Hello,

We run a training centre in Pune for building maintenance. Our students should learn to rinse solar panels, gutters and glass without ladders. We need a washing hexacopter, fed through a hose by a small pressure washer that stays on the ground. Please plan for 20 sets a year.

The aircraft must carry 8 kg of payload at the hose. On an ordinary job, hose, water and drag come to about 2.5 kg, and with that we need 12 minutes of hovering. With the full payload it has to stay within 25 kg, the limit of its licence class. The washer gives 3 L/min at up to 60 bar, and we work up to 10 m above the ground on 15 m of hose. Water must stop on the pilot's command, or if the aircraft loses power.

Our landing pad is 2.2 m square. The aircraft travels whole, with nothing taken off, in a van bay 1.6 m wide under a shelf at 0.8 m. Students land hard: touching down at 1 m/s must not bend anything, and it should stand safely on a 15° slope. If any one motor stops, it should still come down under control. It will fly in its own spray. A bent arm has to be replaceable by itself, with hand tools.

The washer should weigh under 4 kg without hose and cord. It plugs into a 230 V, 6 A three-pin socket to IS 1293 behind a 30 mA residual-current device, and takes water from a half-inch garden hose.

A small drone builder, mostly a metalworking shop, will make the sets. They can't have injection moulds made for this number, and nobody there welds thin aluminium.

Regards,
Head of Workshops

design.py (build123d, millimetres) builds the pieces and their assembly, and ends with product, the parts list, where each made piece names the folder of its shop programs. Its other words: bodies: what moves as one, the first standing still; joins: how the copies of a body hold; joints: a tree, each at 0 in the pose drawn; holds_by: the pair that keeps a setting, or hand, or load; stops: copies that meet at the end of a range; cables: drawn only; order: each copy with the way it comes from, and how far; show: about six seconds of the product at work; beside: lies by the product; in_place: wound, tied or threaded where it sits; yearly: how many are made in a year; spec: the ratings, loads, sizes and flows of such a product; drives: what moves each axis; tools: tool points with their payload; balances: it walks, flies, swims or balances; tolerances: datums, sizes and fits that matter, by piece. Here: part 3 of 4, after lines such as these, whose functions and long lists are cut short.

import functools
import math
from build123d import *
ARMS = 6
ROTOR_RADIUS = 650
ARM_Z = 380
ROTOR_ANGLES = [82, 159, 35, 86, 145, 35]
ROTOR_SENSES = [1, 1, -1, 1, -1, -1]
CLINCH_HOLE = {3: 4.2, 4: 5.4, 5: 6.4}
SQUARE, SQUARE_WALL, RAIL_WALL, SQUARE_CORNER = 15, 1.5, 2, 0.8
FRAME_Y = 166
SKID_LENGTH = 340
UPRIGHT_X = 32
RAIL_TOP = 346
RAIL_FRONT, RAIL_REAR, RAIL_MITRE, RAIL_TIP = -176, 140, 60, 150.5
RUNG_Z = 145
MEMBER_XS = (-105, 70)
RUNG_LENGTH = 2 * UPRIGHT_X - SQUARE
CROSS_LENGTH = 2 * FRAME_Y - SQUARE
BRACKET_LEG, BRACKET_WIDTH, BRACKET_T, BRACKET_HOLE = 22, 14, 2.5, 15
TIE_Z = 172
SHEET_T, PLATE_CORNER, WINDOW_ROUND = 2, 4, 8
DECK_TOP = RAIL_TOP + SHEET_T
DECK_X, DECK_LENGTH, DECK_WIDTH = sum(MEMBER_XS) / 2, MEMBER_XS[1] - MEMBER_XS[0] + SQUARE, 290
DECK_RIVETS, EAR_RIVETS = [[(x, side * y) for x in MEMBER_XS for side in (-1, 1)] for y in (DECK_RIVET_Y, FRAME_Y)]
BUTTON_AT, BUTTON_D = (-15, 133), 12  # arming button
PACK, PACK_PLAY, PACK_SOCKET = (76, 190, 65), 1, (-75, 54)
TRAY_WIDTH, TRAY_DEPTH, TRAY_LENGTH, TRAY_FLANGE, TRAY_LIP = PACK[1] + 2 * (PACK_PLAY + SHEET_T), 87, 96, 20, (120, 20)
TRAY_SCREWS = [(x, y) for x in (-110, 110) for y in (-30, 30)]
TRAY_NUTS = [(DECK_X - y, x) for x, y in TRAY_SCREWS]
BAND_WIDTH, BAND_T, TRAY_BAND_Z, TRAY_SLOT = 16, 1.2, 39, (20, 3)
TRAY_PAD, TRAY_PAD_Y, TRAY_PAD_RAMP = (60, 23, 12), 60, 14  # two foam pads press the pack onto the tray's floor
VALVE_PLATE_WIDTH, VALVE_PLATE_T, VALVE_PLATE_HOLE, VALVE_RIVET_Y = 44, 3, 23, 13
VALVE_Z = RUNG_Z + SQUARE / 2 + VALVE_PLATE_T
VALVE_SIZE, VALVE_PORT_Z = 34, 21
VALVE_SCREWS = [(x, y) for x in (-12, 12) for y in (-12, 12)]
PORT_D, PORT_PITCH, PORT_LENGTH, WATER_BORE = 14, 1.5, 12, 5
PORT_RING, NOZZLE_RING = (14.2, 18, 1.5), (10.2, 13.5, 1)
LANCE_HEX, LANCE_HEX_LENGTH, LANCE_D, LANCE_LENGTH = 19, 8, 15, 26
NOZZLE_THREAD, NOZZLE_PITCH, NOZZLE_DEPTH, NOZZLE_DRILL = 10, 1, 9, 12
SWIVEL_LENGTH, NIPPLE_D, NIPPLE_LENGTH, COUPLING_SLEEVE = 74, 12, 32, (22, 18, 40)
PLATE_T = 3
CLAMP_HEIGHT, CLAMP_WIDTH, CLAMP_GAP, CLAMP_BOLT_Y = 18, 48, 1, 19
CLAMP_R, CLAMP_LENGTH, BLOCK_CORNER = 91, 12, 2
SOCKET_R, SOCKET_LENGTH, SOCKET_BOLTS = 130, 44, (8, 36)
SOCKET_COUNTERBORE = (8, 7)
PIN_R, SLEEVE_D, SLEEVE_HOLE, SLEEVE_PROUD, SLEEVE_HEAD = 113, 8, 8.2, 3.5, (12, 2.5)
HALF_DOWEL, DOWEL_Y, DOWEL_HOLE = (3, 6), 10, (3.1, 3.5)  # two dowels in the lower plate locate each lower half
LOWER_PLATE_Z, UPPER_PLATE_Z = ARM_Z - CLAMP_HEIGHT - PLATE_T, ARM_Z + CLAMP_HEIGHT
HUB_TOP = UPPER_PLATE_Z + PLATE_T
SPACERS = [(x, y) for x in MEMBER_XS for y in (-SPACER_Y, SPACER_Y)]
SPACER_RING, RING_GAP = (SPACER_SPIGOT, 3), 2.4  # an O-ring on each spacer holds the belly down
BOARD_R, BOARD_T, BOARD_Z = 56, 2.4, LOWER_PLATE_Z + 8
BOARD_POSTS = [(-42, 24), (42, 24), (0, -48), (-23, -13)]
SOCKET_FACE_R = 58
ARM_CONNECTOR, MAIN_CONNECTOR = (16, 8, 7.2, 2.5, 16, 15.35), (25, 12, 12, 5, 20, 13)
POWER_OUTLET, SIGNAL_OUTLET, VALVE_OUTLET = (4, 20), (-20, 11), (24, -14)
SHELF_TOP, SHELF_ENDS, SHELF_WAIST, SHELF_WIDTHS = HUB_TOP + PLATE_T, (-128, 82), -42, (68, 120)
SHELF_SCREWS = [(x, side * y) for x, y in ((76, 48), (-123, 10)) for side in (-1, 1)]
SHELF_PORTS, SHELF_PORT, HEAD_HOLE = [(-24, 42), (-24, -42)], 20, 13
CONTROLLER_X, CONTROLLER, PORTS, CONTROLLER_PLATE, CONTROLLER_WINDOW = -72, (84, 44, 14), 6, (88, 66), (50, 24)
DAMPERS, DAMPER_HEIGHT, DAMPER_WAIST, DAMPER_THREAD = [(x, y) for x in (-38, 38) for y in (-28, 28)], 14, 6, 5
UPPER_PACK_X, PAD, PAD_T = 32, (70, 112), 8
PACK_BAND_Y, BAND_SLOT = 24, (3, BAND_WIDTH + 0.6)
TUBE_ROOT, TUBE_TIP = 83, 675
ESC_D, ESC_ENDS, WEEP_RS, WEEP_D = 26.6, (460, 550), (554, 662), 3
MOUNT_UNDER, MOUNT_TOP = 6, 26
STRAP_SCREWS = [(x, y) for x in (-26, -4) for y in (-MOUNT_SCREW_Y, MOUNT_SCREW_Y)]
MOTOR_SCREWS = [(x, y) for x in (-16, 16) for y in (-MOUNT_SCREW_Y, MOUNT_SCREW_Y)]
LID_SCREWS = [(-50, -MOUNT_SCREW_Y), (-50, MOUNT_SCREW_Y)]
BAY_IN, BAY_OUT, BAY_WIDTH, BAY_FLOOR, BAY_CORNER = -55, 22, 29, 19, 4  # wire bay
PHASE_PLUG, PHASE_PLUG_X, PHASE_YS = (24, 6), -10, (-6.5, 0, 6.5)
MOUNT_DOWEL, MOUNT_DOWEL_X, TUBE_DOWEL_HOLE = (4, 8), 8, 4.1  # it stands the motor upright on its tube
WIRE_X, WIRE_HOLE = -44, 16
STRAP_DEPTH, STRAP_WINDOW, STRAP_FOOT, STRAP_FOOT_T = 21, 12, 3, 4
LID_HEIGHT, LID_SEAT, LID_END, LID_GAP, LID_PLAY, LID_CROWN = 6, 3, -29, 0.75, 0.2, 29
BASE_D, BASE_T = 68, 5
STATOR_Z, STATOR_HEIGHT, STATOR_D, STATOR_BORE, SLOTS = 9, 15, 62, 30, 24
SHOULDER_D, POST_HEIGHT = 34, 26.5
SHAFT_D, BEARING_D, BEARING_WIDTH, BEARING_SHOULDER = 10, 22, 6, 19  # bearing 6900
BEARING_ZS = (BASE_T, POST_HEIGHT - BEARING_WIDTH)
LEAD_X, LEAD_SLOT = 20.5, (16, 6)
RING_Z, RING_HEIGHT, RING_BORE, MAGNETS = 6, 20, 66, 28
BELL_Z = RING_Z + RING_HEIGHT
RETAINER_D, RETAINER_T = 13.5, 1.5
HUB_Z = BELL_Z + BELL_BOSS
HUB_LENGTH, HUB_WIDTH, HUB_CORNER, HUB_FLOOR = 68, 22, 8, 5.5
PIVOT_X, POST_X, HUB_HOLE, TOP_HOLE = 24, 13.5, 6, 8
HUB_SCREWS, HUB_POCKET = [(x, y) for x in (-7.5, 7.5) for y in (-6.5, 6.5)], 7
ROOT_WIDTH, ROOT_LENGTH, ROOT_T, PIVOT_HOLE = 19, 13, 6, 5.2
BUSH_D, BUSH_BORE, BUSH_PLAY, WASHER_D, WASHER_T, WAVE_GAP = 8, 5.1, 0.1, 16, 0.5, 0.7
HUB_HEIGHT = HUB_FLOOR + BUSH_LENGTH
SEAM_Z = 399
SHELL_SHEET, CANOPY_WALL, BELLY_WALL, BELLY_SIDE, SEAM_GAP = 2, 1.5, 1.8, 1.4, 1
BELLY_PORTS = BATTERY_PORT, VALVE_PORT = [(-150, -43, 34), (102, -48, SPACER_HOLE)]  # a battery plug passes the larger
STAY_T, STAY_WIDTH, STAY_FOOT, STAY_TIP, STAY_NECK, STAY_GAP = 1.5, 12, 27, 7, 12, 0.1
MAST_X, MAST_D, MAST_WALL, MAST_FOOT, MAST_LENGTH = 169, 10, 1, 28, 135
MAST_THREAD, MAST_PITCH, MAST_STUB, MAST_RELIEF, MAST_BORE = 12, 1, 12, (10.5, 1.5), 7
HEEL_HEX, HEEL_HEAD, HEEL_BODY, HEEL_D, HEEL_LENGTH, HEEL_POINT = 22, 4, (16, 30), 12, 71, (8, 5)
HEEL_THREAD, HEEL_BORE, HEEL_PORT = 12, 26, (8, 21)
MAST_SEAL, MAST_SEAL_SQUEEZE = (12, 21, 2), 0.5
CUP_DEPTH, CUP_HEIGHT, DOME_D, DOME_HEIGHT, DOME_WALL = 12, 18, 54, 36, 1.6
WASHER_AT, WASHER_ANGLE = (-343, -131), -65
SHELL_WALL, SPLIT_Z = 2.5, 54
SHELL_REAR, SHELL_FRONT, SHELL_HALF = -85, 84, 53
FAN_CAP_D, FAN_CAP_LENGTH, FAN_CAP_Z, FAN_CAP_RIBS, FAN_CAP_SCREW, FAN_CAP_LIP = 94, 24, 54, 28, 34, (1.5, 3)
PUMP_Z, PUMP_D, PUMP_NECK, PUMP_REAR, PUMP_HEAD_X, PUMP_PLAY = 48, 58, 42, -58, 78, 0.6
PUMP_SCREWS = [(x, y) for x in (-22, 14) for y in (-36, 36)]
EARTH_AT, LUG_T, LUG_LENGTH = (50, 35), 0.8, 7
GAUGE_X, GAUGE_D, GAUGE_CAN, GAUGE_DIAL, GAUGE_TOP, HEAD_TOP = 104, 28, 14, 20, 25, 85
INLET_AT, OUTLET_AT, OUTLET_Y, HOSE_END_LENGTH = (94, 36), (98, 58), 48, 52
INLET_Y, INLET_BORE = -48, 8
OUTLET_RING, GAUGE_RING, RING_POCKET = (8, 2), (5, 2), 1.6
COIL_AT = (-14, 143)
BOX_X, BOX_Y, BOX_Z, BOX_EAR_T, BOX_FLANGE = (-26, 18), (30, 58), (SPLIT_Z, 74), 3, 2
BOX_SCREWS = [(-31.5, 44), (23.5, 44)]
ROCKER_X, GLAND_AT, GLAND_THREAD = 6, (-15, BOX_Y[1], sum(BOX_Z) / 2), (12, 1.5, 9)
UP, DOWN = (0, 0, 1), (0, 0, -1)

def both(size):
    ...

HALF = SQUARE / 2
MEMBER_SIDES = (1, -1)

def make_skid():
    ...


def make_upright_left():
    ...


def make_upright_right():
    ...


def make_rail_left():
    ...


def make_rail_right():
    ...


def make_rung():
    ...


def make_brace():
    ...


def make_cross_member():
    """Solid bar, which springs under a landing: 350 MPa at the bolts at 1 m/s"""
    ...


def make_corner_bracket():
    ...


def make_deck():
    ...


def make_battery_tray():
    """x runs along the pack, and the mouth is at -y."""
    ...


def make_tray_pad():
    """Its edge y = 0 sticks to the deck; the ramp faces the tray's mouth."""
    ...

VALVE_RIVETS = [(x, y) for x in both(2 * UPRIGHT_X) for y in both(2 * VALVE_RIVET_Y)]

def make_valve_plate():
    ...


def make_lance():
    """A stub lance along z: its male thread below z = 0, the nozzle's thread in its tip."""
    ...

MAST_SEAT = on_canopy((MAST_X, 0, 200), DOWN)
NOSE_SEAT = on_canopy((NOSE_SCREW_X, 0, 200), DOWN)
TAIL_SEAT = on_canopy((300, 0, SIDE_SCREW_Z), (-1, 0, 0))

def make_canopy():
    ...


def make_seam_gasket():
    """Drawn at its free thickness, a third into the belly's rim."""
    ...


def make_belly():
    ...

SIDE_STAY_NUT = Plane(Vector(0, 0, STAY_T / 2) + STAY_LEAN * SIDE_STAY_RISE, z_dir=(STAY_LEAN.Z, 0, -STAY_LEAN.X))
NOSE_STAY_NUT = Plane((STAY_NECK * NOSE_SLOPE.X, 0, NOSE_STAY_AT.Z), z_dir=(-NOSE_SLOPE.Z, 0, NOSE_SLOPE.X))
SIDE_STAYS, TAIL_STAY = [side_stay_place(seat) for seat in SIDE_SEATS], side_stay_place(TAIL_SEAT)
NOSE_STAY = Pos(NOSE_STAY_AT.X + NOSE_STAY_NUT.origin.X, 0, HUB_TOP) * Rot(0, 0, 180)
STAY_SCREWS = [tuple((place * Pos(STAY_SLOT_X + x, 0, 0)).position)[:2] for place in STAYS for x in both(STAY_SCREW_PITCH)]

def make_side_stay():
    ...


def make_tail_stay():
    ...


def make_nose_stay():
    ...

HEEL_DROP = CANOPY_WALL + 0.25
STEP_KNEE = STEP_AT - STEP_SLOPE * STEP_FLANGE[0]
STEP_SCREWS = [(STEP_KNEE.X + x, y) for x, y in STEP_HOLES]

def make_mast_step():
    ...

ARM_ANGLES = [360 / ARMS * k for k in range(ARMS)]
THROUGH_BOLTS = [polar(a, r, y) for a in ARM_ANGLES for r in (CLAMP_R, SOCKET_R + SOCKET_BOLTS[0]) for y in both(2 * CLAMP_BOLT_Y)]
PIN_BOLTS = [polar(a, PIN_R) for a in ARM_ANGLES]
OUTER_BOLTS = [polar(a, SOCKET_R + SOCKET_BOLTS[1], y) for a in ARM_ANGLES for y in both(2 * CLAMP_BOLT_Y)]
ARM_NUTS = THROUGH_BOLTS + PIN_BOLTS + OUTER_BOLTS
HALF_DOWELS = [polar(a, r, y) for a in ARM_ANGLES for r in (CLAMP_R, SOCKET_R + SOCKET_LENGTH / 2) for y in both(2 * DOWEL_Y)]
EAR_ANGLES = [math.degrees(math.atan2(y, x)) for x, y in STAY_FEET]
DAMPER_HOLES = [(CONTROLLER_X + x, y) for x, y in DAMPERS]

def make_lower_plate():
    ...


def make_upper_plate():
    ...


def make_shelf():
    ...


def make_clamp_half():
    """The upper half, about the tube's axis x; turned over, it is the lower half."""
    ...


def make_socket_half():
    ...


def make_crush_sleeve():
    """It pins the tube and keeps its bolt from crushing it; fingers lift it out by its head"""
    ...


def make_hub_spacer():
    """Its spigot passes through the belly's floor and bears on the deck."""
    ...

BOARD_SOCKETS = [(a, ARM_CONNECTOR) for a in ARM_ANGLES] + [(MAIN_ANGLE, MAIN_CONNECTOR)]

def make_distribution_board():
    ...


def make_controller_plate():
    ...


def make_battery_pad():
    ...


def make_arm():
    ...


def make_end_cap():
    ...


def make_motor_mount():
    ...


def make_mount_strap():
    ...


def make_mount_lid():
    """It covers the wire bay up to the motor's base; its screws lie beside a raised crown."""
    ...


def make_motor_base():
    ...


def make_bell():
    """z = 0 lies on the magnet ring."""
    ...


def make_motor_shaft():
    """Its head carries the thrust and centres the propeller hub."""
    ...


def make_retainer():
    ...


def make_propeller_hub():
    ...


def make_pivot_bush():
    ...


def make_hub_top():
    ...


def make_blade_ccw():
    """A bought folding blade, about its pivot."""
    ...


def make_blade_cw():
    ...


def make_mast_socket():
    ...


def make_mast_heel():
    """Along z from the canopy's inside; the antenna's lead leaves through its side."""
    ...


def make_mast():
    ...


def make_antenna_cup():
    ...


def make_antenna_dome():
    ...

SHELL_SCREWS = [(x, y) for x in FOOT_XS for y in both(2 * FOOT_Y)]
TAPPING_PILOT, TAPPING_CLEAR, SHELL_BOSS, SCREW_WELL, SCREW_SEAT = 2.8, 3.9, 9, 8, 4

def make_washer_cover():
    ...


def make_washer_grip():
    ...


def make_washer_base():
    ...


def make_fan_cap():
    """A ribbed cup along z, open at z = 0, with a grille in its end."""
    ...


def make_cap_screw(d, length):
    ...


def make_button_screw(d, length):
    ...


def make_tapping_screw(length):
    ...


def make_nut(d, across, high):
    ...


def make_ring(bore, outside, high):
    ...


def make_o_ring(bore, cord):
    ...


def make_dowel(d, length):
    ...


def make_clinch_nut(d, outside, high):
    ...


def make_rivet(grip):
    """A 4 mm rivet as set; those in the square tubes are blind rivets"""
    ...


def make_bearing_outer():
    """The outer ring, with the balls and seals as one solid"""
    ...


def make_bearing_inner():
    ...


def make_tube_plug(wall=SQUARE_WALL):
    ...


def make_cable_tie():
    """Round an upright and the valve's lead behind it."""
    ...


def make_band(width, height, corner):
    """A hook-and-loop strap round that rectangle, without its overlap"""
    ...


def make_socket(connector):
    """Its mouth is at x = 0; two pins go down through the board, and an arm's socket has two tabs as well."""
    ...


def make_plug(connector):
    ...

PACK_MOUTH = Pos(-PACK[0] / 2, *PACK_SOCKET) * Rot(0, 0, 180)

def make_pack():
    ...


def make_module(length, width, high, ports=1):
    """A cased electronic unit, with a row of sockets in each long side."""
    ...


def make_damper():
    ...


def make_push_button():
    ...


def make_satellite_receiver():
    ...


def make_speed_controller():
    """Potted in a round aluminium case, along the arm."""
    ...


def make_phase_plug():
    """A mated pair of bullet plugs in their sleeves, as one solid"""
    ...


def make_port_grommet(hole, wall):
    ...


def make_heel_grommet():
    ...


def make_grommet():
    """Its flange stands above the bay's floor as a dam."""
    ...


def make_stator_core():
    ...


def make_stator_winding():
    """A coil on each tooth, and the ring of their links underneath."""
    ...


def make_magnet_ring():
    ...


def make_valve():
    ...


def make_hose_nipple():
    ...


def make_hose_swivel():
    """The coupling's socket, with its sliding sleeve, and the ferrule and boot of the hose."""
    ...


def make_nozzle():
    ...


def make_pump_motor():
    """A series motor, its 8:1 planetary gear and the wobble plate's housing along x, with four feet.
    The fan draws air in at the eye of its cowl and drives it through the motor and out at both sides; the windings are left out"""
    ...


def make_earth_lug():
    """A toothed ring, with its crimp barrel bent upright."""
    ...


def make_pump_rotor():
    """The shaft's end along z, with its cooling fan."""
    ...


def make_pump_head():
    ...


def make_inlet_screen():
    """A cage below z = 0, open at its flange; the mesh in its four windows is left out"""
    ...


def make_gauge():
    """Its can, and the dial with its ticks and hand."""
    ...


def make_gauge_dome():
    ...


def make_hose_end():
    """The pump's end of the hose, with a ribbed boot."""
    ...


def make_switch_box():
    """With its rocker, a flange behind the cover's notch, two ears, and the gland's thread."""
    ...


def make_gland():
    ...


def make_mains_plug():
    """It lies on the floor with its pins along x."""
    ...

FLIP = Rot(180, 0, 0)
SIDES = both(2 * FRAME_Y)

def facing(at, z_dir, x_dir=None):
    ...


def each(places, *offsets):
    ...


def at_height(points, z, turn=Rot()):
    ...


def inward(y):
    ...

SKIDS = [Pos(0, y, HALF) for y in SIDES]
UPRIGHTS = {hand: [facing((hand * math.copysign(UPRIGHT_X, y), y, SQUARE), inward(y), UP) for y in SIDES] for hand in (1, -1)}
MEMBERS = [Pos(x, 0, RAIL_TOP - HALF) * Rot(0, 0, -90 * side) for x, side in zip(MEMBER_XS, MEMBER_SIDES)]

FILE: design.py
FEET = [(x + side * HALF, y, side) for y in SIDES for x in both(2 * UPRIGHT_X) for side in (-1, 1)]
FOOT_BRACKETS = [facing((x, y, SQUARE), UP, (side, 0, 0)) for x, y, side in FEET]
HEAD_BRACKETS = [facing((x, y, RAIL_TOP - SQUARE), DOWN, (side, 0, 0)) for x, y, side in FEET]
MEMBER_BRACKETS = [facing((x + side * HALF, y, RAIL_TOP - HALF), inward(y), (side, 0, 0)) for x, side in zip(MEMBER_XS, MEMBER_SIDES) for y in both(CROSS_LENGTH)]
RUNG_BRACKETS = [facing((x, y, RUNG_Z - HALF), DOWN, (-math.copysign(1, x), 0, 0)) for y in SIDES for x in both(RUNG_LENGTH)]
BRACE_BRACKETS = [facing((x, y, RUNG_Z - HALF), DOWN, inward(y)) for x in both(2 * UPRIGHT_X) for y in both(CROSS_LENGTH)]
BRIGHT_BRACKETS, BLACK_BRACKETS = FOOT_BRACKETS + HEAD_BRACKETS + MEMBER_BRACKETS, RUNG_BRACKETS + BRACE_BRACKETS
LEG_BRACKETS = FOOT_BRACKETS + HEAD_BRACKETS + BLACK_BRACKETS
# A bracket's two rivets; the back one goes into an upright, or through a cross member
BASE_RIVET, BACK_RIVET = Pos(BRACKET_HOLE, 0, BRACKET_T), facing((BRACKET_T, 0, BRACKET_HOLE), (1, 0, 0))
FRAME_RIVETS, MEMBER_RIVETS = each(LEG_BRACKETS, BACK_RIVET) + each(FOOT_BRACKETS + BLACK_BRACKETS, BASE_RIVET), each(MEMBER_BRACKETS, BACK_RIVET)
RAIL_RIVETS = each(HEAD_BRACKETS + MEMBER_BRACKETS, BASE_RIVET)  # longer, for the rails' thicker wall
TUBE_PLUGS = [facing((x, y, HALF), (x, 0, 0), UP) for x in both(SKID_LENGTH) for y in SIDES]
RAIL_PLUGS = [facing((RAIL_FRONT, y, RAIL_TOP - HALF), (RAIL_FRONT, 0, 0), UP) for y in SIDES]
TRAY = Pos(DECK_X, 0, RAIL_TOP - TRAY_DEPTH) * Rot(0, 0, 90)
VALVE_INLET, VALVE_EXIT = Pos(0, 0, VALVE_Z) * FLIP, facing((-VALVE_SIZE / 2, 0, VALVE_Z + VALVE_PORT_Z), (-1, 0, 0), (0, 1, 0))
SWIVEL, LANCE = each([VALVE_INLET, VALVE_EXIT], Pos(0, 0, PORT_RING[2]))
LANCE_TIP = LANCE * Pos(0, 0, LANCE_LENGTH)

ARM_PLACES = [Rot(0, 0, angle) * Pos(0, 0, ARM_Z) for angle in ARM_ANGLES]
MOUNTS = each(ARM_PLACES, Pos(ROTOR_RADIUS, 0, 0))
MOTORS = each(MOUNTS, Pos(0, 0, MOUNT_TOP))
ROTORS = [motor * Rot(0, 0, angle - arm) for motor, angle, arm in zip(MOTORS, ROTOR_ANGLES, ARM_ANGLES)]
HUBS = each(ROTORS, Pos(0, 0, HUB_Z))
PIVOTS = each(HUBS, Pos(PIVOT_X, 0, 0), Rot(0, 0, 180) * Pos(PIVOT_X, 0, 0))
BLADES = each(PIVOTS, Pos(0, 0, HUB_FLOOR + WASHER_T + ROOT_T / 2))
BEARING_SEATS = [Pos(0, 0, z) for z in BEARING_ZS]
CONNECTORS = [Rot(0, 0, angle) * Pos(SOCKET_FACE_R, 0, BOARD_Z + BOARD_T + connector[1] / 2) for angle, connector in BOARD_SOCKETS]

PACKS = [Pos(DECK_X, 0, RAIL_TOP - TRAY_DEPTH + SHEET_T), Pos(UPPER_PACK_X, 0, SHELF_TOP + PAD_T)]
PACK_PLUGS = each(PACKS, PACK_MOUTH)
PACK_BAND_HEIGHT = PLATE_T + PAD_T + PACK[2]
CONTROLLER_Z = SHELF_TOP + DAMPER_HEIGHT + SHEET_T

REGULATOR, BUZZER, RECEIVER, RADIO = [Rot(0, 0, EAR_ANGLES[k]) * Pos(r, 0, HUB_TOP) for k, r in ((3, 130), (2, 130), (0, 135), (1, 135))]
SEAM = Pos(0, 0, SEAM_Z)
MAST, HEEL = each([SEAM * MAST_SEAT.location], Pos(0, 0, MAST_SEAL[2] - MAST_SEAL_SQUEEZE), Pos(0, 0, -HEEL_DROP) * FLIP)
HEEL_EXIT = HEEL * facing((0, -HEEL_BODY[0] / 2, HEEL_PORT[1]), (0, -1, 0))
CUP = MAST * Pos(0, 0, MAST_FOOT + MAST_LENGTH - CUP_DEPTH)
CANOPY_WASHERS, NYLON_WASHER = [SEAM * seat.location for seat in (TAIL_SEAT, NOSE_SEAT)], (3.2, 7, 0.5)
CANOPY_SCREWS = each(CANOPY_WASHERS, Pos(0, 0, NYLON_WASHER[2]))
STAY_NUTS = each([TAIL_STAY * SIDE_STAY_NUT.location, NOSE_STAY * NOSE_STAY_NUT.location], Pos(0, 0, STAY_T / 2))

WASHER = Pos(*WASHER_AT, 0) * Rot(0, 0, WASHER_ANGLE)
FAN_CAP = WASHER * facing((SHELL_REAR, 0, FAN_CAP_Z), (-1, 0, 0), UP)
PUMP_ROTOR = WASHER * facing((PUMP_REAR, 0, PUMP_Z), (-1, 0, 0), UP)
HOSE_END, GAUGE_PORT = WASHER * facing((OUTLET_AT[0], OUTLET_Y, OUTLET_AT[1]), (0, 1, 0), (1, 0, 0)), WASHER * Pos(GAUGE_X, 0, HEAD_TOP)
INLET = WASHER * facing((INLET_AT[0], INLET_Y, INLET_AT[1]), (0, -1, 0), (1, 0, 0))
GLAND = WASHER * facing(GLAND_AT, (0, 1, 0), (1, 0, 0))
MAINS_PLUG = WASHER * Pos(10, 150, 0) * Rot(0, 0, 20)

if __name__ == "__main__":
    skid, upright_left, upright_right, rung, brace, member = make_skid(), make_upright_left(), make_upright_right(), make_rung(), make_brace(), make_cross_member()
    bracket, tube_plug, spacer, clamp_half, socket_half, sleeve = make_corner_bracket(), make_tube_plug(), make_hub_spacer(), make_clamp_half(), make_socket_half(), make_crush_sleeve()
    frame_rivet, valve_rivet = [make_rivet(thickness + SQUARE_WALL) for thickness in (BRACKET_T, VALVE_PLATE_T)]
    rail_rivet, plate_rivet, rail_plug = make_rivet(BRACKET_T + RAIL_WALL), make_rivet(SHEET_T + RAIL_WALL), make_tube_plug(RAIL_WALL)
    member_rivet, deck_rivet, m4_nut, tray_pad = make_rivet(BRACKET_T + SQUARE), make_rivet(SHEET_T + SQUARE), make_clinch_nut(4, 7.9, 2), make_tray_pad()
    arm, end_cap, mount, strap, lid, grommet, esc = make_arm(), make_end_cap(), make_motor_mount(), make_mount_strap(), make_mount_lid(), make_grommet(), make_speed_controller()
    base, core, winding, magnets, bell, shaft, retainer = make_motor_base(), make_stator_core(), make_stator_winding(), make_magnet_ring(), make_bell(), make_motor_shaft(), make_retainer()
    outer_ring, inner_ring, preload = make_bearing_outer(), make_bearing_inner(), make_ring(SHAFT_D + 0.1, 13.5, 1)
    hub, hub_top, blade_ccw, blade_cw, blade_washer = make_propeller_hub(), make_hub_top(), make_blade_ccw(), make_blade_cw(), make_ring(BUSH_D + 0.2, WASHER_D, WASHER_T)
    bush, wave_washer = make_pivot_bush(), make_ring(8.4, WASHER_D, WAVE_GAP)
    arm_socket, arm_plug, main_plug, pack, damper, side_stay = make_socket(ARM_CONNECTOR), make_plug(ARM_CONNECTOR), make_plug(MAIN_CONNECTOR), make_pack(), make_damper(), make_side_stay()
    pack_band, standoff, hub_nut, stay_nut = make_band(PACK[0], PACK_BAND_HEIGHT, 0.1), make_ring(3, CLINCH_HOLE[3], 8), make_clinch_nut(5, 8.7, 2), make_clinch_nut(3, 6.3, 1.5)
    cap = {size: make_cap_screw(*size) for size in ((3, 10), (3, 25), (3, 30), (4, 35), (4, 45), (4, 50))}
    button = {size: make_button_screw(*size) for size in ((3, 5), (3, 6), (3, 8), (4, 6), (4, 8), (4, 10), (5, 16), (5, 35))}
    tapping, nylon_washer, o_ring = make_tapping_screw(13), make_ring(*NYLON_WASHER), make_o_ring(*SPACER_RING)
    half_dowel, mount_dowel, phase_plug = make_dowel(*HALF_DOWEL), make_dowel(*MOUNT_DOWEL), make_phase_plug()
    port_ring, shelf_grommet = make_ring(*PORT_RING), make_port_grommet(SHELF_PORT, PLATE_T)

    assembly = Compound(children=[
        *[place * skid for place in SKIDS],  # Skid
        *[place * upright_left for place in UPRIGHTS[1]],  # Upright left
        *[place * upright_right for place in UPRIGHTS[-1]],  # Upright right
        Pos(0, -FRAME_Y, RAIL_TOP - HALF) * make_rail_left(),  # Rail left-1
        Pos(0, FRAME_Y, RAIL_TOP - HALF) * make_rail_right(),  # Rail right-1
        *[Pos(0, y, RUNG_Z) * rung for y in SIDES],  # Rung
        *[Pos(x, 0, RUNG_Z) * Rot(0, 0, 90) * brace for x in both(2 * UPRIGHT_X)],  # Brace
        *[place * member for place in MEMBERS],  # Cross member
        *[place * bracket for place in BRIGHT_BRACKETS],  # Corner bracket
        *[place * bracket for place in BLACK_BRACKETS],  # Black bracket
        *[place * frame_rivet for place in FRAME_RIVETS],  # Frame rivet
        *[place * rail_rivet for place in RAIL_RIVETS],  # Rail rivet
        *[place * member_rivet for place in MEMBER_RIVETS],  # Member rivet
        *[place * tube_plug for place in TUBE_PLUGS],  # Tube plug
        *[place * rail_plug for place in RAIL_PLUGS],  # Rail plug
        Pos(0, 0, RAIL_TOP) * make_deck(),  # Deck-1
        TRAY * make_battery_tray(),  # Battery tray-1
        *[Pos(DECK_X, y + TRAY_PAD[2] / 2, RAIL_TOP) * Rot(90, 0, 0) * tray_pad for y in both(2 * TRAY_PAD_Y)],  # Tray pad
        *[place * m4_nut for place in at_height(TRAY_NUTS, DECK_TOP)],  # Tray nut
        *[TRAY * place * button[4, 8] for place in at_height(TRAY_SCREWS, TRAY_DEPTH - SHEET_T, FLIP)],  # Tray screw
        Pos(0, 0, VALVE_Z - VALVE_PLATE_T) * make_valve_plate(),  # Valve plate-1
        *[place * plate_rivet for place in at_height(EAR_RIVETS, DECK_TOP)],  # Plate rivet
        *[place * deck_rivet for place in at_height(DECK_RIVETS, DECK_TOP)],  # Deck rivet
        *[place * valve_rivet for place in at_height(VALVE_RIVETS, VALVE_Z)],  # Valve rivet
        Pos(0, 0, VALVE_Z) * make_valve(),  # Water valve-1
        *[place * button[4, 10] for place in at_height(VALVE_SCREWS, VALVE_Z - VALVE_PLATE_T, FLIP)],  # Valve screw
        *[place * port_ring for place in (VALVE_INLET, VALVE_EXIT)],  # Port ring
        LANCE_TIP * make_ring(*NOZZLE_RING),  # Small port ring-1
        SWIVEL * make_hose_nipple(),  # Hose nipple-1
        SWIVEL * make_hose_swivel(),  # Hose swivel-1
        LANCE * make_lance(),  # Lance-1
        LANCE_TIP * Pos(0, 0, NOZZLE_RING[2]) * make_nozzle(),  # Nozzle-1
        Pos(UPRIGHT_X, -FRAME_Y, TIE_Z) * make_cable_tie(),  # Cable tie-1
        Pos(*BUTTON_AT, RAIL_TOP) * FLIP * make_push_button(),  # Arming button-1
        Pos(*BUTTON_AT, DECK_TOP) * make_nut(BUTTON_D, 18, 6),  # Button nut-1

        SEAM * make_belly(),  # Belly-1
        Pos(*BATTERY_PORT[:2], DECK_TOP) * make_port_grommet(BATTERY_PORT[2], BELLY_WALL),  # Battery grommet-1
        Pos(*VALVE_PORT[:2], DECK_TOP) * make_port_grommet(VALVE_PORT[2], BELLY_WALL),  # Valve grommet-1
        *[place * spacer for place in at_height(SPACERS, DECK_TOP)],  # Hub spacer
        *[place * o_ring for place in at_height(SPACERS, DECK_TOP + BELLY_WALL + RING_GAP / 2)],  # Belly ring
        *[place * button[5, 35] for place in at_height(SPACERS, RAIL_TOP - SQUARE, FLIP)],  # Hub bolt
        Pos(0, 0, LOWER_PLATE_Z) * make_lower_plate(),  # Lower plate-1
        *[place * hub_nut for place in at_height(SPACERS, LOWER_PLATE_Z + PLATE_T)],  # Hub nut
        *[place * standoff for place in at_height(BOARD_POSTS, LOWER_PLATE_Z)],  # Standoff
        *[place * half_dowel for place in at_height(HALF_DOWELS, LOWER_PLATE_Z)],  # Hub dowel
        Pos(0, 0, BOARD_Z) * make_distribution_board(),  # Distribution board-1
        *[place * button[3, 8] for place in at_height(BOARD_POSTS, BOARD_Z + BOARD_T)],  # Board screw
        *[place * arm_socket for place in CONNECTORS[:ARMS]],  # Arm socket
        CONNECTORS[ARMS] * make_socket(MAIN_CONNECTOR),  # Main socket-1
        *[place * arm_plug for place in CONNECTORS[:ARMS]],  # Arm plug
        *[place * main_plug for place in (CONNECTORS[ARMS], *PACK_PLUGS)],  # Battery plug
        *[place * clamp_half for place in each(ARM_PLACES, Pos(CLAMP_R, 0, 0) * FLIP, Pos(CLAMP_R, 0, 0))],  # Clamp half
        *[place * socket_half for place in each(ARM_PLACES, Pos(SOCKET_R, 0, 0) * FLIP, Pos(SOCKET_R, 0, 0))],  # Socket half
        *[place * arm for place in ARM_PLACES],  # Arm
        *[place * sleeve for place in each(ARM_PLACES, Pos(PIN_R, 0, -CLAMP_HEIGHT))],  # Crush sleeve
        Pos(0, 0, UPPER_PLATE_Z) * make_upper_plate(),  # Upper plate-1
        *[place * cap[4, 45] for place in at_height(THROUGH_BOLTS, HUB_TOP)],  # Clamp bolt
        *[place * cap[4, 50] for place in at_height(PIN_BOLTS, HUB_TOP + SLEEVE_PROUD)],  # Sleeve bolt
        *[place * cap[4, 35] for place in at_height(OUTER_BOLTS, UPPER_PLATE_Z - SOCKET_COUNTERBORE[1])],  # Socket bolt
        *[place * m4_nut for place in at_height(ARM_NUTS, LOWER_PLATE_Z, FLIP)],  # Arm nut

        *[place * end_cap for place in each(ARM_PLACES, facing((TUBE_TIP, 0, 0), (1, 0, 0)))],  # End cap
        *[place * mount for place in MOUNTS],  # Motor mount
        *[place * strap for place in MOUNTS],  # Mount strap
        *[place * cap[3, 30] for place in each(MOUNTS, *at_height(STRAP_SCREWS, -STRAP_DEPTH, FLIP))],  # Strap screw
        *[place * grommet for place in each(MOUNTS, Pos(WIRE_X, 0, BAY_FLOOR))],  # Grommet
        *[place * mount_dowel for place in each(MOUNTS, Pos(MOUNT_DOWEL_X, 0, BAY_FLOOR) * FLIP)],  # Mount dowel
        *[place * esc for place in ARM_PLACES],  # Speed controller
        *[place * phase_plug for place in each(MOUNTS, *[Pos(PHASE_PLUG_X, y, BAY_FLOOR) for y in PHASE_YS])],  # Phase plug
        *[place * lid for place in MOTORS],  # Mount lid
        *[place * button[3, 8] for place in each(MOTORS, *at_height(LID_SCREWS, LID_SEAT))],  # Lid screw
        *[place * base for place in MOTORS],  # Motor base
        *[place * cap[3, 25] for place in each(MOUNTS, *at_height(MOTOR_SCREWS, MOUNT_UNDER, FLIP))],  # Motor screw
        *[place * core for place in each(MOTORS, Pos(0, 0, STATOR_Z))],  # Stator core
        *[place * winding for place in each(MOTORS, Pos(0, 0, STATOR_Z))],  # Stator winding
        *[place * outer_ring for place in each(MOTORS, *BEARING_SEATS)],  # Bearing outer ring
        *[place * inner_ring for place in each(ROTORS, *BEARING_SEATS)],  # Bearing inner ring
        *[place * preload for place in each(ROTORS, Pos(0, 0, POST_HEIGHT))],  # Preload spring
        *[place * magnets for place in each(ROTORS, Pos(0, 0, RING_Z))],  # Magnet ring
        *[place * bell for place in each(ROTORS, Pos(0, 0, BELL_Z))],  # Bell
        *[place * shaft for place in each(ROTORS, Pos(0, 0, BASE_T))],  # Motor shaft
        *[place * retainer for place in each(ROTORS, Pos(0, 0, BASE_T) * FLIP)],  # Retainer
        *[place * button[4, 8] for place in each(ROTORS, Pos(0, 0, BASE_T - RETAINER_T) * FLIP)],  # Retainer screw
        *[place * hub for place in HUBS],  # Propeller hub
        *[place * cap[3, 10] for place in each(HUBS, *at_height(HUB_SCREWS, HUB_FLOOR))],  # Hub screw
        *[place * bush for place in each(PIVOTS, Pos(0, 0, HUB_FLOOR))],  # Pivot bush
        *[place * blade_washer for place in each(BLADES, Pos(0, 0, -ROOT_T / 2 - WASHER_T), Pos(0, 0, ROOT_T / 2))],  # Blade washer
        *[place * wave_washer for place in each(PIVOTS, Pos(0, 0, HUB_HEIGHT - WAVE_GAP))],  # Wave washer
        *[place * blade_ccw for k, place in enumerate(BLADES) if ROTOR_SENSES[k // 2] > 0],  # Blade CCW
        *[place * blade_cw for k, place in enumerate(BLADES) if ROTOR_SENSES[k // 2] < 0],  # Blade CW
        *[place * hub_top for place in each(HUBS, Pos(0, 0, HUB_HEIGHT))],  # Hub top
        *[place * button[5, 16] for place in each(PIVOTS, Pos(0, 0, HUB_HEIGHT + PLATE_T))],  # Pivot screw

        Pos(0, 0, HUB_TOP) * make_shelf(),  # Shelf-1
        *[place * shelf_grommet for place in at_height(SHELF_PORTS, HUB_TOP)],  # Shelf grommet
        *[place * button[3, 6] for place in at_height(SHELF_SCREWS, SHELF_TOP)],  # Shelf screw
        *[place * damper for place in at_height(DAMPER_HOLES, SHELF_TOP)],  # Damper
        Pos(CONTROLLER_X, 0, CONTROLLER_Z - SHEET_T) * make_controller_plate(),  # Controller plate-1
        *[place * button[3, 6] for place in at_height(DAMPER_HOLES, CONTROLLER_Z)],  # Damper screw
        Pos(CONTROLLER_X, 0, CONTROLLER_Z) * make_module(*CONTROLLER, PORTS),  # Flight controller-1
        REGULATOR * make_module(36, 24, 12),  # Regulator-1
        BUZZER * make_ring(2, 22, 9),  # Buzzer-1
        RECEIVER * make_module(44, 24, 12),  # Receiver-1
        RADIO * make_module(50, 27, 11),  # Telemetry radio-1
        Pos(UPPER_PACK_X, 0, SHELF_TOP) * make_battery_pad(),  # Battery pad-1
        *[place * pack for place in PACKS],  # Battery
        Pos(DECK_X, 0, RAIL_TOP - TRAY_DEPTH + TRAY_BAND_Z) * make_band(PACK[0], TRAY_WIDTH, 0.1),  # Tray strap-1
        *[Pos(UPPER_PACK_X, y, HUB_TOP + PACK_BAND_HEIGHT / 2) * Rot(90, 0, 0) * pack_band for y in both(2 * PACK_BAND_Y)],  # Battery strap

        *[place * side_stay for place in SIDE_STAYS],  # Side stay
        TAIL_STAY * make_tail_stay(),  # Tail stay-1
        NOSE_STAY * make_nose_stay(),  # Nose stay-1
        Pos(STEP_KNEE.X, 0, HUB_TOP) * make_mast_step(),  # Mast step-1
        *[place * stay_nut for place in STAY_NUTS],  # Stay nut
        *[place * button[3, 5] for place in at_height(STAY_SCREWS, HUB_TOP + STAY_T) + at_height(STEP_SCREWS, HUB_TOP + SHEET_T)],  # Stay screw
        SEAM * make_canopy(),  # Canopy-1
        SEAM * make_seam_gasket(),  # Seam gasket-1
        *[place * nylon_washer for place in CANOPY_WASHERS],  # Canopy washer
        *[place * button[3, 6] for place in CANOPY_SCREWS],  # Canopy screw
        MAST * FLIP * make_ring(*MAST_SEAL),  # Mast seal-1
        MAST * make_mast_socket(),  # Mast socket-1
        HEEL * make_mast_heel(),  # Mast heel-1
        HEEL_EXIT * make_heel_grommet(),  # Heel grommet-1
        MAST * Pos(0, 0, MAST_FOOT) * make_mast(),  # Mast-1
        CUP * make_antenna_cup(),  # Antenna cup-1
        CUP * Pos(0, 0, CUP_HEIGHT) * make_satellite_receiver(),  # Satellite receiver-1
        CUP * Pos(0, 0, CUP_HEIGHT) * make_antenna_dome(),  # Antenna dome-1

        WASHER * make_washer_base(),  # Washer base-1
        WASHER * Pos(0, 0, PUMP_Z) * make_pump_motor(),  # Pump motor-1
        PUMP_ROTOR * make_pump_rotor(),  # Pump rotor-1
        WASHER * make_pump_head(),  # Pump head-1
        *[place * tapping for place in each([WASHER], *at_height(PUMP_SCREWS, PUMP_Z))],  # Pump screw
        WASHER * Pos(*EARTH_AT, PUMP_Z) * make_earth_lug(),  # Earth lug-1
        WASHER * Pos(*EARTH_AT, PUMP_Z + LUG_T) * button[4, 6],  # Earth screw-1
        GAUGE_PORT * Pos(0, 0, -NOZZLE_DEPTH - RING_POCKET / 2) * make_o_ring(*GAUGE_RING),  # Gauge ring-1
        GAUGE_PORT * make_gauge(),  # Gauge-1
        GAUGE_PORT * make_gauge_dome(),  # Gauge dome-1
        WASHER * make_washer_cover(),  # Washer cover-1
        WASHER * make_washer_grip(),  # Washer grip-1
        *[place * tapping for place in each([WASHER], *at_height(SHELL_SCREWS, SPLIT_Z - SCREW_SEAT, FLIP))],  # Shell screw
        FAN_CAP * make_fan_cap(),  # Fan cap-1
        *[FAN_CAP * Pos(x, 0, 3) * tapping for x in both(2 * FAN_CAP_SCREW)],  # Fan cap screw
        WASHER * make_switch_box(),  # Washer switch-1
        *[place * tapping for place in each([WASHER], *at_height(BOX_SCREWS, SPLIT_Z + BOX_EAR_T))],  # Switch screw
        GLAND * make_gland(),  # Cord gland-1
        HOSE_END * Pos(0, 0, -PORT_LENGTH - RING_POCKET / 2) * make_o_ring(*OUTLET_RING),  # Outlet ring-1
        HOSE_END * make_hose_end(),  # Hose end-1
        INLET * make_inlet_screen(),  # Inlet screen-1
        MAINS_PLUG * make_mains_plug(),  # Mains plug-1
    ])


# ---------------------------------------------------------------- cables

def spot(place, *local):
    return tuple((place * Pos(*local)).position) if local else tuple(place.position)


def axis_of(place, local=UP):
    return [round(v, 5) + 0 for v in Vector(spot(place, *local)) - place.position]


def lead(d, colour, corners, place=Pos(), bend=4):
    """A cable in straight runs from corner to corner, bent at so many diameters, or as gently as its runs allow."""
    corners = [Vector(spot(place, *p)) for p in corners]
    runs = [b - a for a, b in zip(corners, corners[1:])]
    ways = [run.normalized() for run in runs]
    turns = [0, *(math.radians(a.get_angle(b)) / 2 for a, b in zip(ways, ways[1:])), 0]
    room = [run.length / (math.tan(a) + math.tan(b) + 0.001) for run, a, b in zip(runs, turns, turns[1:])]
    points = [(corners[0], ways[0])]
    for k in range(1, len(runs)):
        before, after, radius = ways[k - 1], ways[k], min(bend * d, room[k - 1], room[k])
        crown = corners[k] + (after - before) * (radius * math.tan(turns[k] / 2) / 2 / math.cos(turns[k]))
        points += [(corners[k] - before * radius * math.tan(turns[k]), before), *[(crown, before + after)] * (turns[k] > 0.4), (corners[k] + after * radius * math.tan(turns[k]), after)]
    points = [p for p, following in zip(points, points[1:] + [(corners[-1], ways[-1])]) if (p[0] - following[0]).length > 1] + [(corners[-1], ways[-1])]
    return {"d": d, "finish": f"{colour} rubber", "through": [["frame", [round(v, 2) for v in p], [round(v, 3) for v in way.normalized()]] for p, way in points]}


def along_arm(side, rise):
    """Past the crush sleeve, and down the tube to the speed controller."""
    return [(r, side * 7.5, rise) for r in (PIN_R - 10, ESC_ENDS[0])]


def phase_leads(place, y):
    """From the speed controller, with slack in the tube, up through the grommet to a plug; and from there up to the winding."""
    (near, far), z = [PHASE_PLUG_X + x for x in both(PHASE_PLUG[0])], BAY_FLOOR + PHASE_PLUG[1] / 2
    start, hole = ESC_ENDS[1] - ROTOR_RADIUS, WIRE_X - 3
    return [lead(3, "black", [(start, y / 2, 6), (start + 12, y / 2, 6), (hole - 22, y / 2, -10), (hole, y / 2, -10), (hole, y / 2, z + 1), (near, y, z)], place, bend=3.4),
            lead(3, "black", [(far, y, z), (LEAD_X + 0.5, 0.6 * y, z), (LEAD_X + 0.5, 0.6 * y, MOUNT_TOP + STATOR_Z - 2.3)], place, bend=3.1)]


def port(n, side, *out, shift=0):
    """Socket n of the flight controller, counted from the tail, and points straight out from it."""
    x = CONTROLLER_X + CONTROLLER[0] * (0.5 - n / (PORTS + 1)) + shift
    return [(x, side * y, PORT_Z) for y in (CONTROLLER[1] / 2, *out)]


def signal_lead(k):
    """Down through the shelf's grommet, and over the board into arm k."""
    side, lane = (1 if k < 3 else -1), (1, 0, -1, -1, 0, 1)[k]
    x, y, across = SHELF_PORTS[0][0] - 3, SHELF_PORTS[0][1] + 2.3 * (1 - lane), (1, 1, 1, 1, -1, -1)[k]
    arm = [spot(ARM_PLACES[k], *p) for p in [(74, across * 7, 7), *along_arm(across, 6)]]
    return lead(2, "white", [*port(2, side, y, shift=2.3 * lane), (x, side * y, PORT_Z), (x, side * y, OVER_BOARD + 2 * lane), *arm])


def coil(turns, start, size, z):
    """Loops of hose or cord on the floor behind the washer, anticlockwise from that angle."""
    points = []
    for k in range(round(turns * 8) + 1):
        turn, a = k / 8, math.radians(start + 45 * k)
        wander = 7 * math.sin(2.3 * math.pi * turn + 1) * math.sin(a / 2)
        points.append((COIL_AT[0] + (size[0] + wander) * math.cos(a), COIL_AT[1] + (size[1] + wander) * math.sin(a), z[0] + (z[1] - z[0]) * turn / turns + 3 * math.sin(a + 2.1 * turn)))
    return [spot(WASHER, *p) for p in points]


PLUG_END, ARM_WIRE_Z = SOCKET_FACE_R + ARM_CONNECTOR[4], BOARD_Z + BOARD_T + ARM_CONNECTOR[1] / 2 - ARM_Z
MAIN, LOWER, UPPER = CONNECTORS[ARMS], *PACK_PLUGS
BOARD_TOP, BEHIND_UPRIGHT, PORT_Z, OVER_BOARD = BOARD_Z + BOARD_T, HALF + 1.8 - FRAME_Y, CONTROLLER_Z + CONTROLLER[2] / 2, 388
PLUS, MINUS = MAIN_CONNECTOR[2] / 2, -MAIN_CONNECTOR[2] / 2


def out_of(plug, pole, run):
    return [spot(plug, MAIN_CONNECTOR[4] + x, pole, 0) for x in (0, run)]


ARM_CABLES = [
    *(lead(4.4, colour, [(PLUG_END, side * 3.6, ARM_WIRE_Z), (TUBE_ROOT, side * 3.6, ARM_WIRE_Z), *along_arm(side, -2)], place, bend=3.6)
      for place in ARM_PLACES for side, colour in ((1, "red"), (-1, "black"))),
    *(signal_lead(k) for k in range(ARMS)),
    *(cable for place in MOUNTS for y in PHASE_YS for cable in phase_leads(place, y)),
]
# The packs are in series: the lower one's plus to the board, its minus to the upper one's plus, and that one's minus to the board.
BATTERY_CABLES = [
    lead(6.5, "red", [*out_of(LOWER, PLUS, 12), (-108, -72, 283), (-145, -47, 283), (-145, -47, 375.4), *out_of(MAIN, PLUS, 25)[::-1]], bend=3.4),
    lead(6.5, "orange", [*out_of(LOWER, MINUS, 14), (-113, -62, 286), (-154, -38, 286), (-154, -38, 446), *out_of(UPPER, PLUS, 70)[::-1]], bend=3.4),
    lead(6.5, "black", [*out_of(UPPER, MINUS, 60), (-136, -42, 440), (-136, -35, 375.4), *out_of(MAIN, MINUS, 16)[::-1]]),
]

SIGNAL_CABLES = [
    lead(3, "black", [*port(1, 1, 39), (-20.5, 39, PORT_Z), (-20.5, 39, OVER_BOARD), (*SIGNAL_OUTLET, OVER_BOARD), (*SIGNAL_OUTLET, BOARD_TOP + 7)]),
    lead(3, "red", [(*POWER_OUTLET, BOARD_TOP + 7), (*POWER_OUTLET, OVER_BOARD), *(spot(REGULATOR, 0, y, z) for y, z in ((-30, -17), (-30, 6), (-12, 6)))]),
    lead(2.5, "red", [spot(REGULATOR, 0, 12, 6), spot(REGULATOR, 0, 30, 6), (50, 112, 412), *port(5, 1, 112)[::-1]]),
    lead(2, "black", [spot(BUZZER, 0, -11, 6), spot(BUZZER, 0, -30, 6), (50, -112, 412), *port(4, -1, 112)[::-1]]),
    lead(2, "black", [spot(RECEIVER, 0, 12, 6), spot(RECEIVER, 0, 26, 6), (-74, -82, 416), (-102, -54, PORT_Z), *port(6, -1)]),
    lead(2, "black", [spot(RADIO, 0, -13.5, 5.5), spot(RADIO, 0, -27, 5.5), (-74, 82, 412), (-102, 54, PORT_Z), *port(6, 1)]),
    lead(2, "black", [(BUTTON_AT[0] - 4, BUTTON_AT[1], RAIL_TOP + 14), (-32, 133, RAIL_TOP + 14), (-48, 126, 355), (-40, 104, 355), (0, 104, 355), (0, 104, OVER_BOARD), (-21, 46, OVER_BOARD), (-21, 46, PORT_Z + 3),
                      *port(3, 1, 52)[::-1]]),
    # The antenna's lead has slack for lifting the canopy off; it is threaded up the mast bare end first, and soldered to the receiver.
    lead(3, "black", [spot(CUP, 0, 0, CUP_HEIGHT), spot(HEEL, 0, 0, HEEL_PORT[1] + 1), spot(HEEL, 0, -44, HEEL_PORT[1] + 1), (196, 60, 418), (128, 36, 414), (104, 106, 430), *port(4, 1, 106)[::-1]], bend=3.6),
    lead(3, "black", [(*VALVE_OUTLET, BOARD_TOP + 7), (*VALVE_OUTLET, OVER_BOARD), (*VALVE_PORT[:2], OVER_BOARD), (*VALVE_PORT[:2], 336), (90, -140, 336), (76, BEHIND_UPRIGHT, 312), (34, BEHIND_UPRIGHT, 300),
                      (34, BEHIND_UPRIGHT, 154.5), (32, -60, 154.5), (24, -30, 204), (9, -11, 204)]),
]
GROUND_CABLES = [
    # The hose has a bore of 4 and is 15 m long; only its first turns are drawn
    lead(7, "black", [spot(HOSE_END, 0, 0, HOSE_END_LENGTH), spot(HOSE_END, 0, 0, HOSE_END_LENGTH + 60), *coil(5, 72, (104, 80), (50, 8)),
                      (-262, 44, 10), (-214, 66, 30), (-116, 42, 36), (-58, 2, 34), (0, 0, 38), spot(SWIVEL, 0, 0, SWIVEL_LENGTH)], bend=16),
    # The mains cord is 5 m long, so that its plug stays out of the wet; only its first turn is drawn
    lead(6, "black", [spot(GLAND, 0, 0, -8), spot(GLAND, 0, 0, 50), *(spot(WASHER, *p) for p in ((-84, 176, 58), (40, 196, 50), (80, 120, 32), (10, 78, 20), (-72, 84, 9))),
                      spot(MAINS_PLUG, -84, 0, 11), spot(MAINS_PLUG, -34, 0, 11)], bend=8),
    # The cord's cores part inside the switch box; from there live and neutral go to the motor, and earth to its lug.
    lead(2.5, "brown", [(BOX_X[1], 33, 67), (28, 33, 67), (42, 26, 76), (50, 17, 71.5)], WASHER),
    lead(2.5, "blue", [(BOX_X[1], 33, 71), (28, 33, 71), (42, 21, 82), (50, 12, 74.5)], WASHER),
    lead(2.5, "green", [(BOX_X[1], 33, 63.5), (EARTH_AT[0] - 7, EARTH_AT[1], 63.5), (EARTH_AT[0] - 7, EARTH_AT[1], PUMP_Z + LUG_LENGTH - 1)], WASHER),
]


# ---------------------------------------------------------------- the product

def copies(piece, count, first=1, step=1):
    return [f"{piece}-{n}" for n in range(first, first + count * step, step)]


def of_arm(k, piece, per_arm=1):
    return copies(piece, per_arm, k * per_arm + 1)


def blade_name(n):
    sense = ROTOR_SENSES[n // 2]
    return f"Blade {'CCW' if sense > 0 else 'CW'}-{2 * ROTOR_SENSES[:n // 2].count(sense) + n % 2 + 1}"


def put(names, way=UP, travel=60):
    return {"put": [names] if isinstance(names, str) else names, "from": list(way), "travel": travel}


def put_along(piece, places, travel, only=None, local=UP):
    """Each copy, or only those at the given places, comes in along its own axis; those that share one, in one step."""
    steps = {}
    for n, place in enumerate(places, 1):
        if only is None or place in only:
            steps.setdefault(tuple(axis_of(place, local)), []).append(f"{piece}-{n}")
    return [put(names, way, travel) for way, names in steps.items()]


def group(name, first, *steps):
    return {"group": name, "steps": [{"put": [first] if isinstance(first, str) else first}, *steps]}


def made(folder, material, finish):
    return {"folder": folder, "material": material, "finish": finish}


def bought(name, finish, material, grams, **more):
    return {"bought": name, "finish": finish, "material": material, "grams": grams, **more}


def thread(male, d, pitch, start, end):
    return {"male": male, "d": d, "pitch": pitch, "from": list(start), "to": list(end)}


RIVETER_ROOM = 100


def toward(places, x=0, y=0):
    """Those on the same side of the middle as x and y."""
    return [place for place in places if place.position.X * x >= 0 and place.position.Y * y >= 0]


def riveting(brackets, rivet=BASE_RIVET):
    return [step for piece, places in (("Frame rivet", FRAME_RIVETS), ("Rail rivet", RAIL_RIVETS)) for step in put_along(piece, places, RIVETER_ROOM, each(brackets, rivet))]


def bracketing(brackets):
    return [step for piece, places in (("Corner bracket", BRIGHT_BRACKETS), ("Black bracket", BLACK_BRACKETS)) for step in put_along(piece, places, 20, brackets, (1, 0, 0))]


def side_frame_steps(k, rail):
    """Each upright gets its brackets while it lies alone; then rail, rung and skid are riveted on, one after the other."""
    y, legs = SIDES[k], {f"leg {2 * k + n}": leg for n, leg in enumerate((("Upright left", 1), ("Upright right", -1)), 1)}
    brackets = {name: toward(LEG_BRACKETS, UPRIGHTS[hand][k].position.X, y) for name, (_, hand) in legs.items()}
    return [
        *(group(name, f"{piece}-{k + 1}", *bracketing(brackets[name]), *riveting(brackets[name], BACK_RIVET)) for name, (piece, _) in legs.items()),
        group(f"side {k + 1}", rail, *(put(f"@{name}", DOWN, 30) for name in legs), *riveting(toward(HEAD_BRACKETS, y=y)),
              put(f"Rung-{k + 1}", inward(-y), 30), *riveting(toward(RUNG_BRACKETS, y=y)), put(f"Skid-{k + 1}", DOWN, 30), *riveting(toward(FOOT_BRACKETS, y=y))),
    ]


def member_steps(k):
    brackets = toward(MEMBER_BRACKETS, MEMBER_XS[k])
    return [group(f"member {k + 1}", f"Cross member-{k + 1}", *bracketing(brackets), *put_along("Member rivet", MEMBER_RIVETS, RIVETER_ROOM, each(brackets, BACK_RIVET))),
            put(f"@member {k + 1}", (0, 1, 0), 30), *riveting(toward(brackets, y=-1))]


def arm_group(k):
    """The speed controller goes in at the tip with its plug ahead of it, before the sleeve narrows the bore."""
    outward = axis_of(ARM_PLACES[k], (1, 0, 0))
    return group(f"arm {k + 1}", f"Arm-{k + 1}", put(f"Speed controller-{k + 1}", outward, TUBE_TIP - ESC_ENDS[0] + 10), put(f"End cap-{k + 1}", outward, 30))


def propulsion_steps(k):
    """The shaft slides through both bearings, and the retainer draws it down on its spring before the retaining compound cures.
    The motor is plugged in before it is set down on its mount, and the lid slides in under its rim."""
    one = lambda piece: f"{piece}-{k + 1}"
    lower, upper = ([f"Bearing {ring} ring-{2 * k + n}" for ring in ("outer", "inner")] for n in (1, 2))
    return [
        group(f"rotor {k + 1}", one("Bell"), put(one("Motor shaft")), put(one("Magnet ring"), DOWN)),
        group(f"drive {k + 1}", one("Motor base"), put([one("Stator core"), one("Stator winding")]), put(upper), put(one("Preload spring")), put(f"@rotor {k + 1}"), put(lower, DOWN),
              put(one("Retainer"), DOWN), put(one("Retainer screw"), DOWN)),
        group(f"mount {k + 1}", one("Motor mount"), put([one("Grommet"), one("Mount dowel")])),
        put(f"@mount {k + 1}"), put(of_arm(k, "Phase plug", 3)), put(f"@drive {k + 1}"), put(of_arm(k, "Motor screw", 4), DOWN), put(one("Mount strap"), DOWN), put(of_arm(k, "Strap screw", 4), DOWN),
        put(one("Mount lid"), axis_of(ARM_PLACES[k], (-1, 0, 0)), 40), put(of_arm(k, "Lid screw", 2)),
    ]


def propulsion_joins(k):
    one = lambda piece: f"{piece}-{k + 1}"
    return [
        *([half, one("Arm"), "clamp"] for half in of_arm(k, "Clamp half", 2) + of_arm(k, "Socket half", 2) + [one("Motor mount"), one("Mount strap")]),
        *([ring, one("Motor base"), "glue"] for ring in of_arm(k, "Bearing outer ring", 2)),
        # Retaining compound on the lower inner ring locates the rotor both ways; the upper one is greased, and floats under the preload spring.
        [of_arm(k, "Bearing inner ring", 2)[0], one("Motor shaft"), "glue"],
        [one("End cap"), one("Arm"), "glue"], [one("Grommet"), one("Motor mount"), "press"], [one("Arm socket"), "Distribution board-1", "solder"],
        [one("Stator core"), one("Motor base"), "glue"], [one("Magnet ring"), one("Bell"), "glue"], [one("Motor shaft"), one("Bell"), "press"],
        [one("Mount dowel"), one("Motor mount"), "press"],
        # The controller is bedded in heat-conducting silicone, and each phase plug in a dab of the same
        [one("Speed controller"), one("Arm"), "glue"], *([plug, one("Motor mount"), "glue"] for plug in of_arm(k, "Phase plug", 3)),
        [one("Arm plug"), one("Arm socket"), "press"],  # a plug holds by its sprung contacts, and pulls out by hand
    ]


TUBING, BAR, SHEET, PLATE = "aluminium 6063-T6", "aluminium 6061-T6", "aluminium 5052-H32", "aluminium 6061-T6"
BLACK, ANODISED, DARK_STEEL, STAINLESS = "#232326 paint", "black anodised", "black stainless steel", "stainless steel"
STATOR = "frameless outrunner stator 6215, 24 slots, 170 KV, 48 V 2100 W"
BEARING = "sealed ball bearing 6900-2RS, 10 x 22 x 6"
PUMP = "pressure washer pump 60 bar 3 L/min, with fan-cooled series motor 230 V 600 W 22,400 rpm, 8:1 planetary gear, unloader valve opening at 75 bar, pressure switch and thermal cut-out"
GAUGE, COUPLING = "pressure gauge 28 mm, 160 bar, M10 x 1", "swivelling quick coupling 150 bar, nipple M14 x 1.5"
HOSE_THREAD = [thread(True, PORT_D, PORT_PITCH, (0, 0, 0), (0, 0, -PORT_LENGTH))]
NOZZLE_STUB = [thread(True, NOZZLE_THREAD, NOZZLE_PITCH, (0, 0, 0), (0, 0, -NOZZLE_DEPTH))]
ROTOR_PARTS = {"Bell": 1, "Magnet ring": 1, "Motor shaft": 1, "Preload spring": 1, "Bearing inner ring": 2, "Retainer": 1, "Retainer screw": 1, "Propeller hub": 1, "Hub screw": 4, "Pivot bush": 2, "Blade washer": 4, "Wave washer": 2, "Hub top": 1, "Pivot screw": 2}
BLADE_HINGES = [f"blade {n // 2 + 1}{'ab'[n % 2]}" for n in range(2 * ARMS)]


def spin(turns):
    return {f"rotor {k + 1}": 360 * turns * sense for k, sense in enumerate(ROTOR_SENSES)}


product = {
    "name": "Washing hexacopter with ground pressure washer",
    "yearly": 20,
    "pieces": {
        **{name: made(name.lower().replace(" ", "_"), TUBING, BLACK) for name in ("Skid", "Upright left", "Upright right", "Rung", "Brace")},
        **{name: made(name.lower().replace(" ", "_"), BAR, BLACK) for name in ("Rail left", "Rail right")},
        "Cross member": made("cross_member", "aluminium 7075-T6", ANODISED),
        "Corner bracket": made("corner_bracket", "structural steel S355", "zinc steel"),
        "Black bracket": made("corner_bracket", "structural steel S355", "black zinc steel"),  # its zinc is passivated black
        **{name: made(name.lower().replace(" ", "_"), SHEET, ANODISED) for name in ("Deck", "Battery tray", "Shelf", "Controller plate", "Side stay", "Tail stay", "Nose stay", "Mast step")},
        **{name: made(name.lower().replace(" ", "_"), PLATE, ANODISED) for name in ("Lower plate", "Upper plate", "Valve plate", "Hub top")},
        **{name: made(name.lower().replace(" ", "_"), BAR, ANODISED)
           for name in ("Hub spacer", "Clamp half", "Socket half", "Crush sleeve", "Motor mount", "Mount strap", "Motor base", "Bell", "Mast")},
        "Mast socket": {**made("mast_socket", BAR, ANODISED), "threads": [thread(True, MAST_THREAD, MAST_PITCH, (0, 0, 0), (0, 0, -MAST_STUB))]},
        "Mast heel": {**made("mast_heel", BAR, ANODISED), "threads": [thread(False, MAST_THREAD, MAST_PITCH, (0, 0, 0), (0, 0, HEEL_THREAD))]},
        "Propeller hub": made("propeller_hub", "aluminium 7075-T6", ANODISED),
        "Arm": made("arm", BAR, "aluminium"),
        "End cap": made("end_cap", BAR, "aluminium"),
        "Motor shaft": made("motor_shaft", "stainless steel 420", "stainless steel"),
        "Pivot bush": made("pivot_bush", "stainless steel 303", "stainless steel"),
        "Retainer": made("retainer", "stainless steel 304", "stainless steel"),
        "Lance": {**made("lance", "stainless steel 303", "stainless steel"),
                  "threads": [*HOSE_THREAD, thread(False, NOZZLE_THREAD, NOZZLE_PITCH, (0, 0, LANCE_LENGTH), (0, 0, LANCE_LENGTH - NOZZLE_DEPTH))]},
        "Canopy": made("canopy", "ABS", "#303033 paint"),
        "Belly": made("belly", "ABS", "#303033 paint"),
        **{name: made(name.lower().replace(" ", "_"), "PA12", "black plastic") for name in ("Mount lid", "Antenna cup", "Washer base", "Washer grip", "Fan cap")},
        "Antenna dome": made("antenna_dome", "PA12", "#efece2 plastic"),
        "Washer cover": made("washer_cover", "PA12", "#eec20c plastic"),
        "Battery pad": made("battery_pad", "foam", "black rubber"),
        "Tray pad": made("tray_pad", "foam", "black rubber"),
        "Distribution board": made("distribution_board", "FR4", "green plastic"),

        # The aircraft's screws in tapped holes, and the mast's heel, are set with thread locker, which is no piece here
        **{f"{kind} rivet": {"bought": f"RIVET 4x{grip}", "finish": STAINLESS} for kind, grip in (("Frame", 4), ("Rail", 4.5), ("Plate", 4), ("Valve", 4.5), ("Member", 17.5), ("Deck", 17))},
        "Tray nut": {"bought": "CLINCH M4"}, "Tray screw": {"bought": "ISO7380 M4x8", "finish": STAINLESS}, "Hub bolt": {"bought": "ISO7380 M5x35", "finish": STAINLESS}, "Hub nut": {"bought": "CLINCH M5"},
        "Hub dowel": {"bought": "ISO2338 3x6", "finish": STAINLESS}, "Mount dowel": {"bought": "ISO2338 4x8", "finish": STAINLESS},
        "Sleeve bolt": {"bought": "ISO4762 M4x50", "finish": DARK_STEEL}, "Canopy washer": {"bought": "NYLON M3", "finish": "black plastic"},
        "Clamp bolt": {"bought": "ISO4762 M4x45", "finish": DARK_STEEL}, "Socket bolt": {"bought": "ISO4762 M4x35", "finish": DARK_STEEL}, "Arm nut": {"bought": "CLINCH M4"},
        "Belly ring": {"bought": "ORING 10x3"}, "Outlet ring": {"bought": "ORING 8x2"}, "Gauge ring": {"bought": "ORING 5x2"}, "Shelf screw": {"bought": "ISO7380 M3x6"},
        "Standoff": {"bought": "STANDOFF M3x8"}, "Board screw": {"bought": "ISO7380 M3x8"}, "Valve screw": {"bought": "ISO7380 M4x10", "finish": STAINLESS},
        "Strap screw": {"bought": "ISO4762 M3x30", "finish": DARK_STEEL}, "Motor screw": {"bought": "ISO4762 M3x25", "finish": DARK_STEEL}, "Lid screw": {"bought": "ISO7380 M3x8", "finish": STAINLESS},
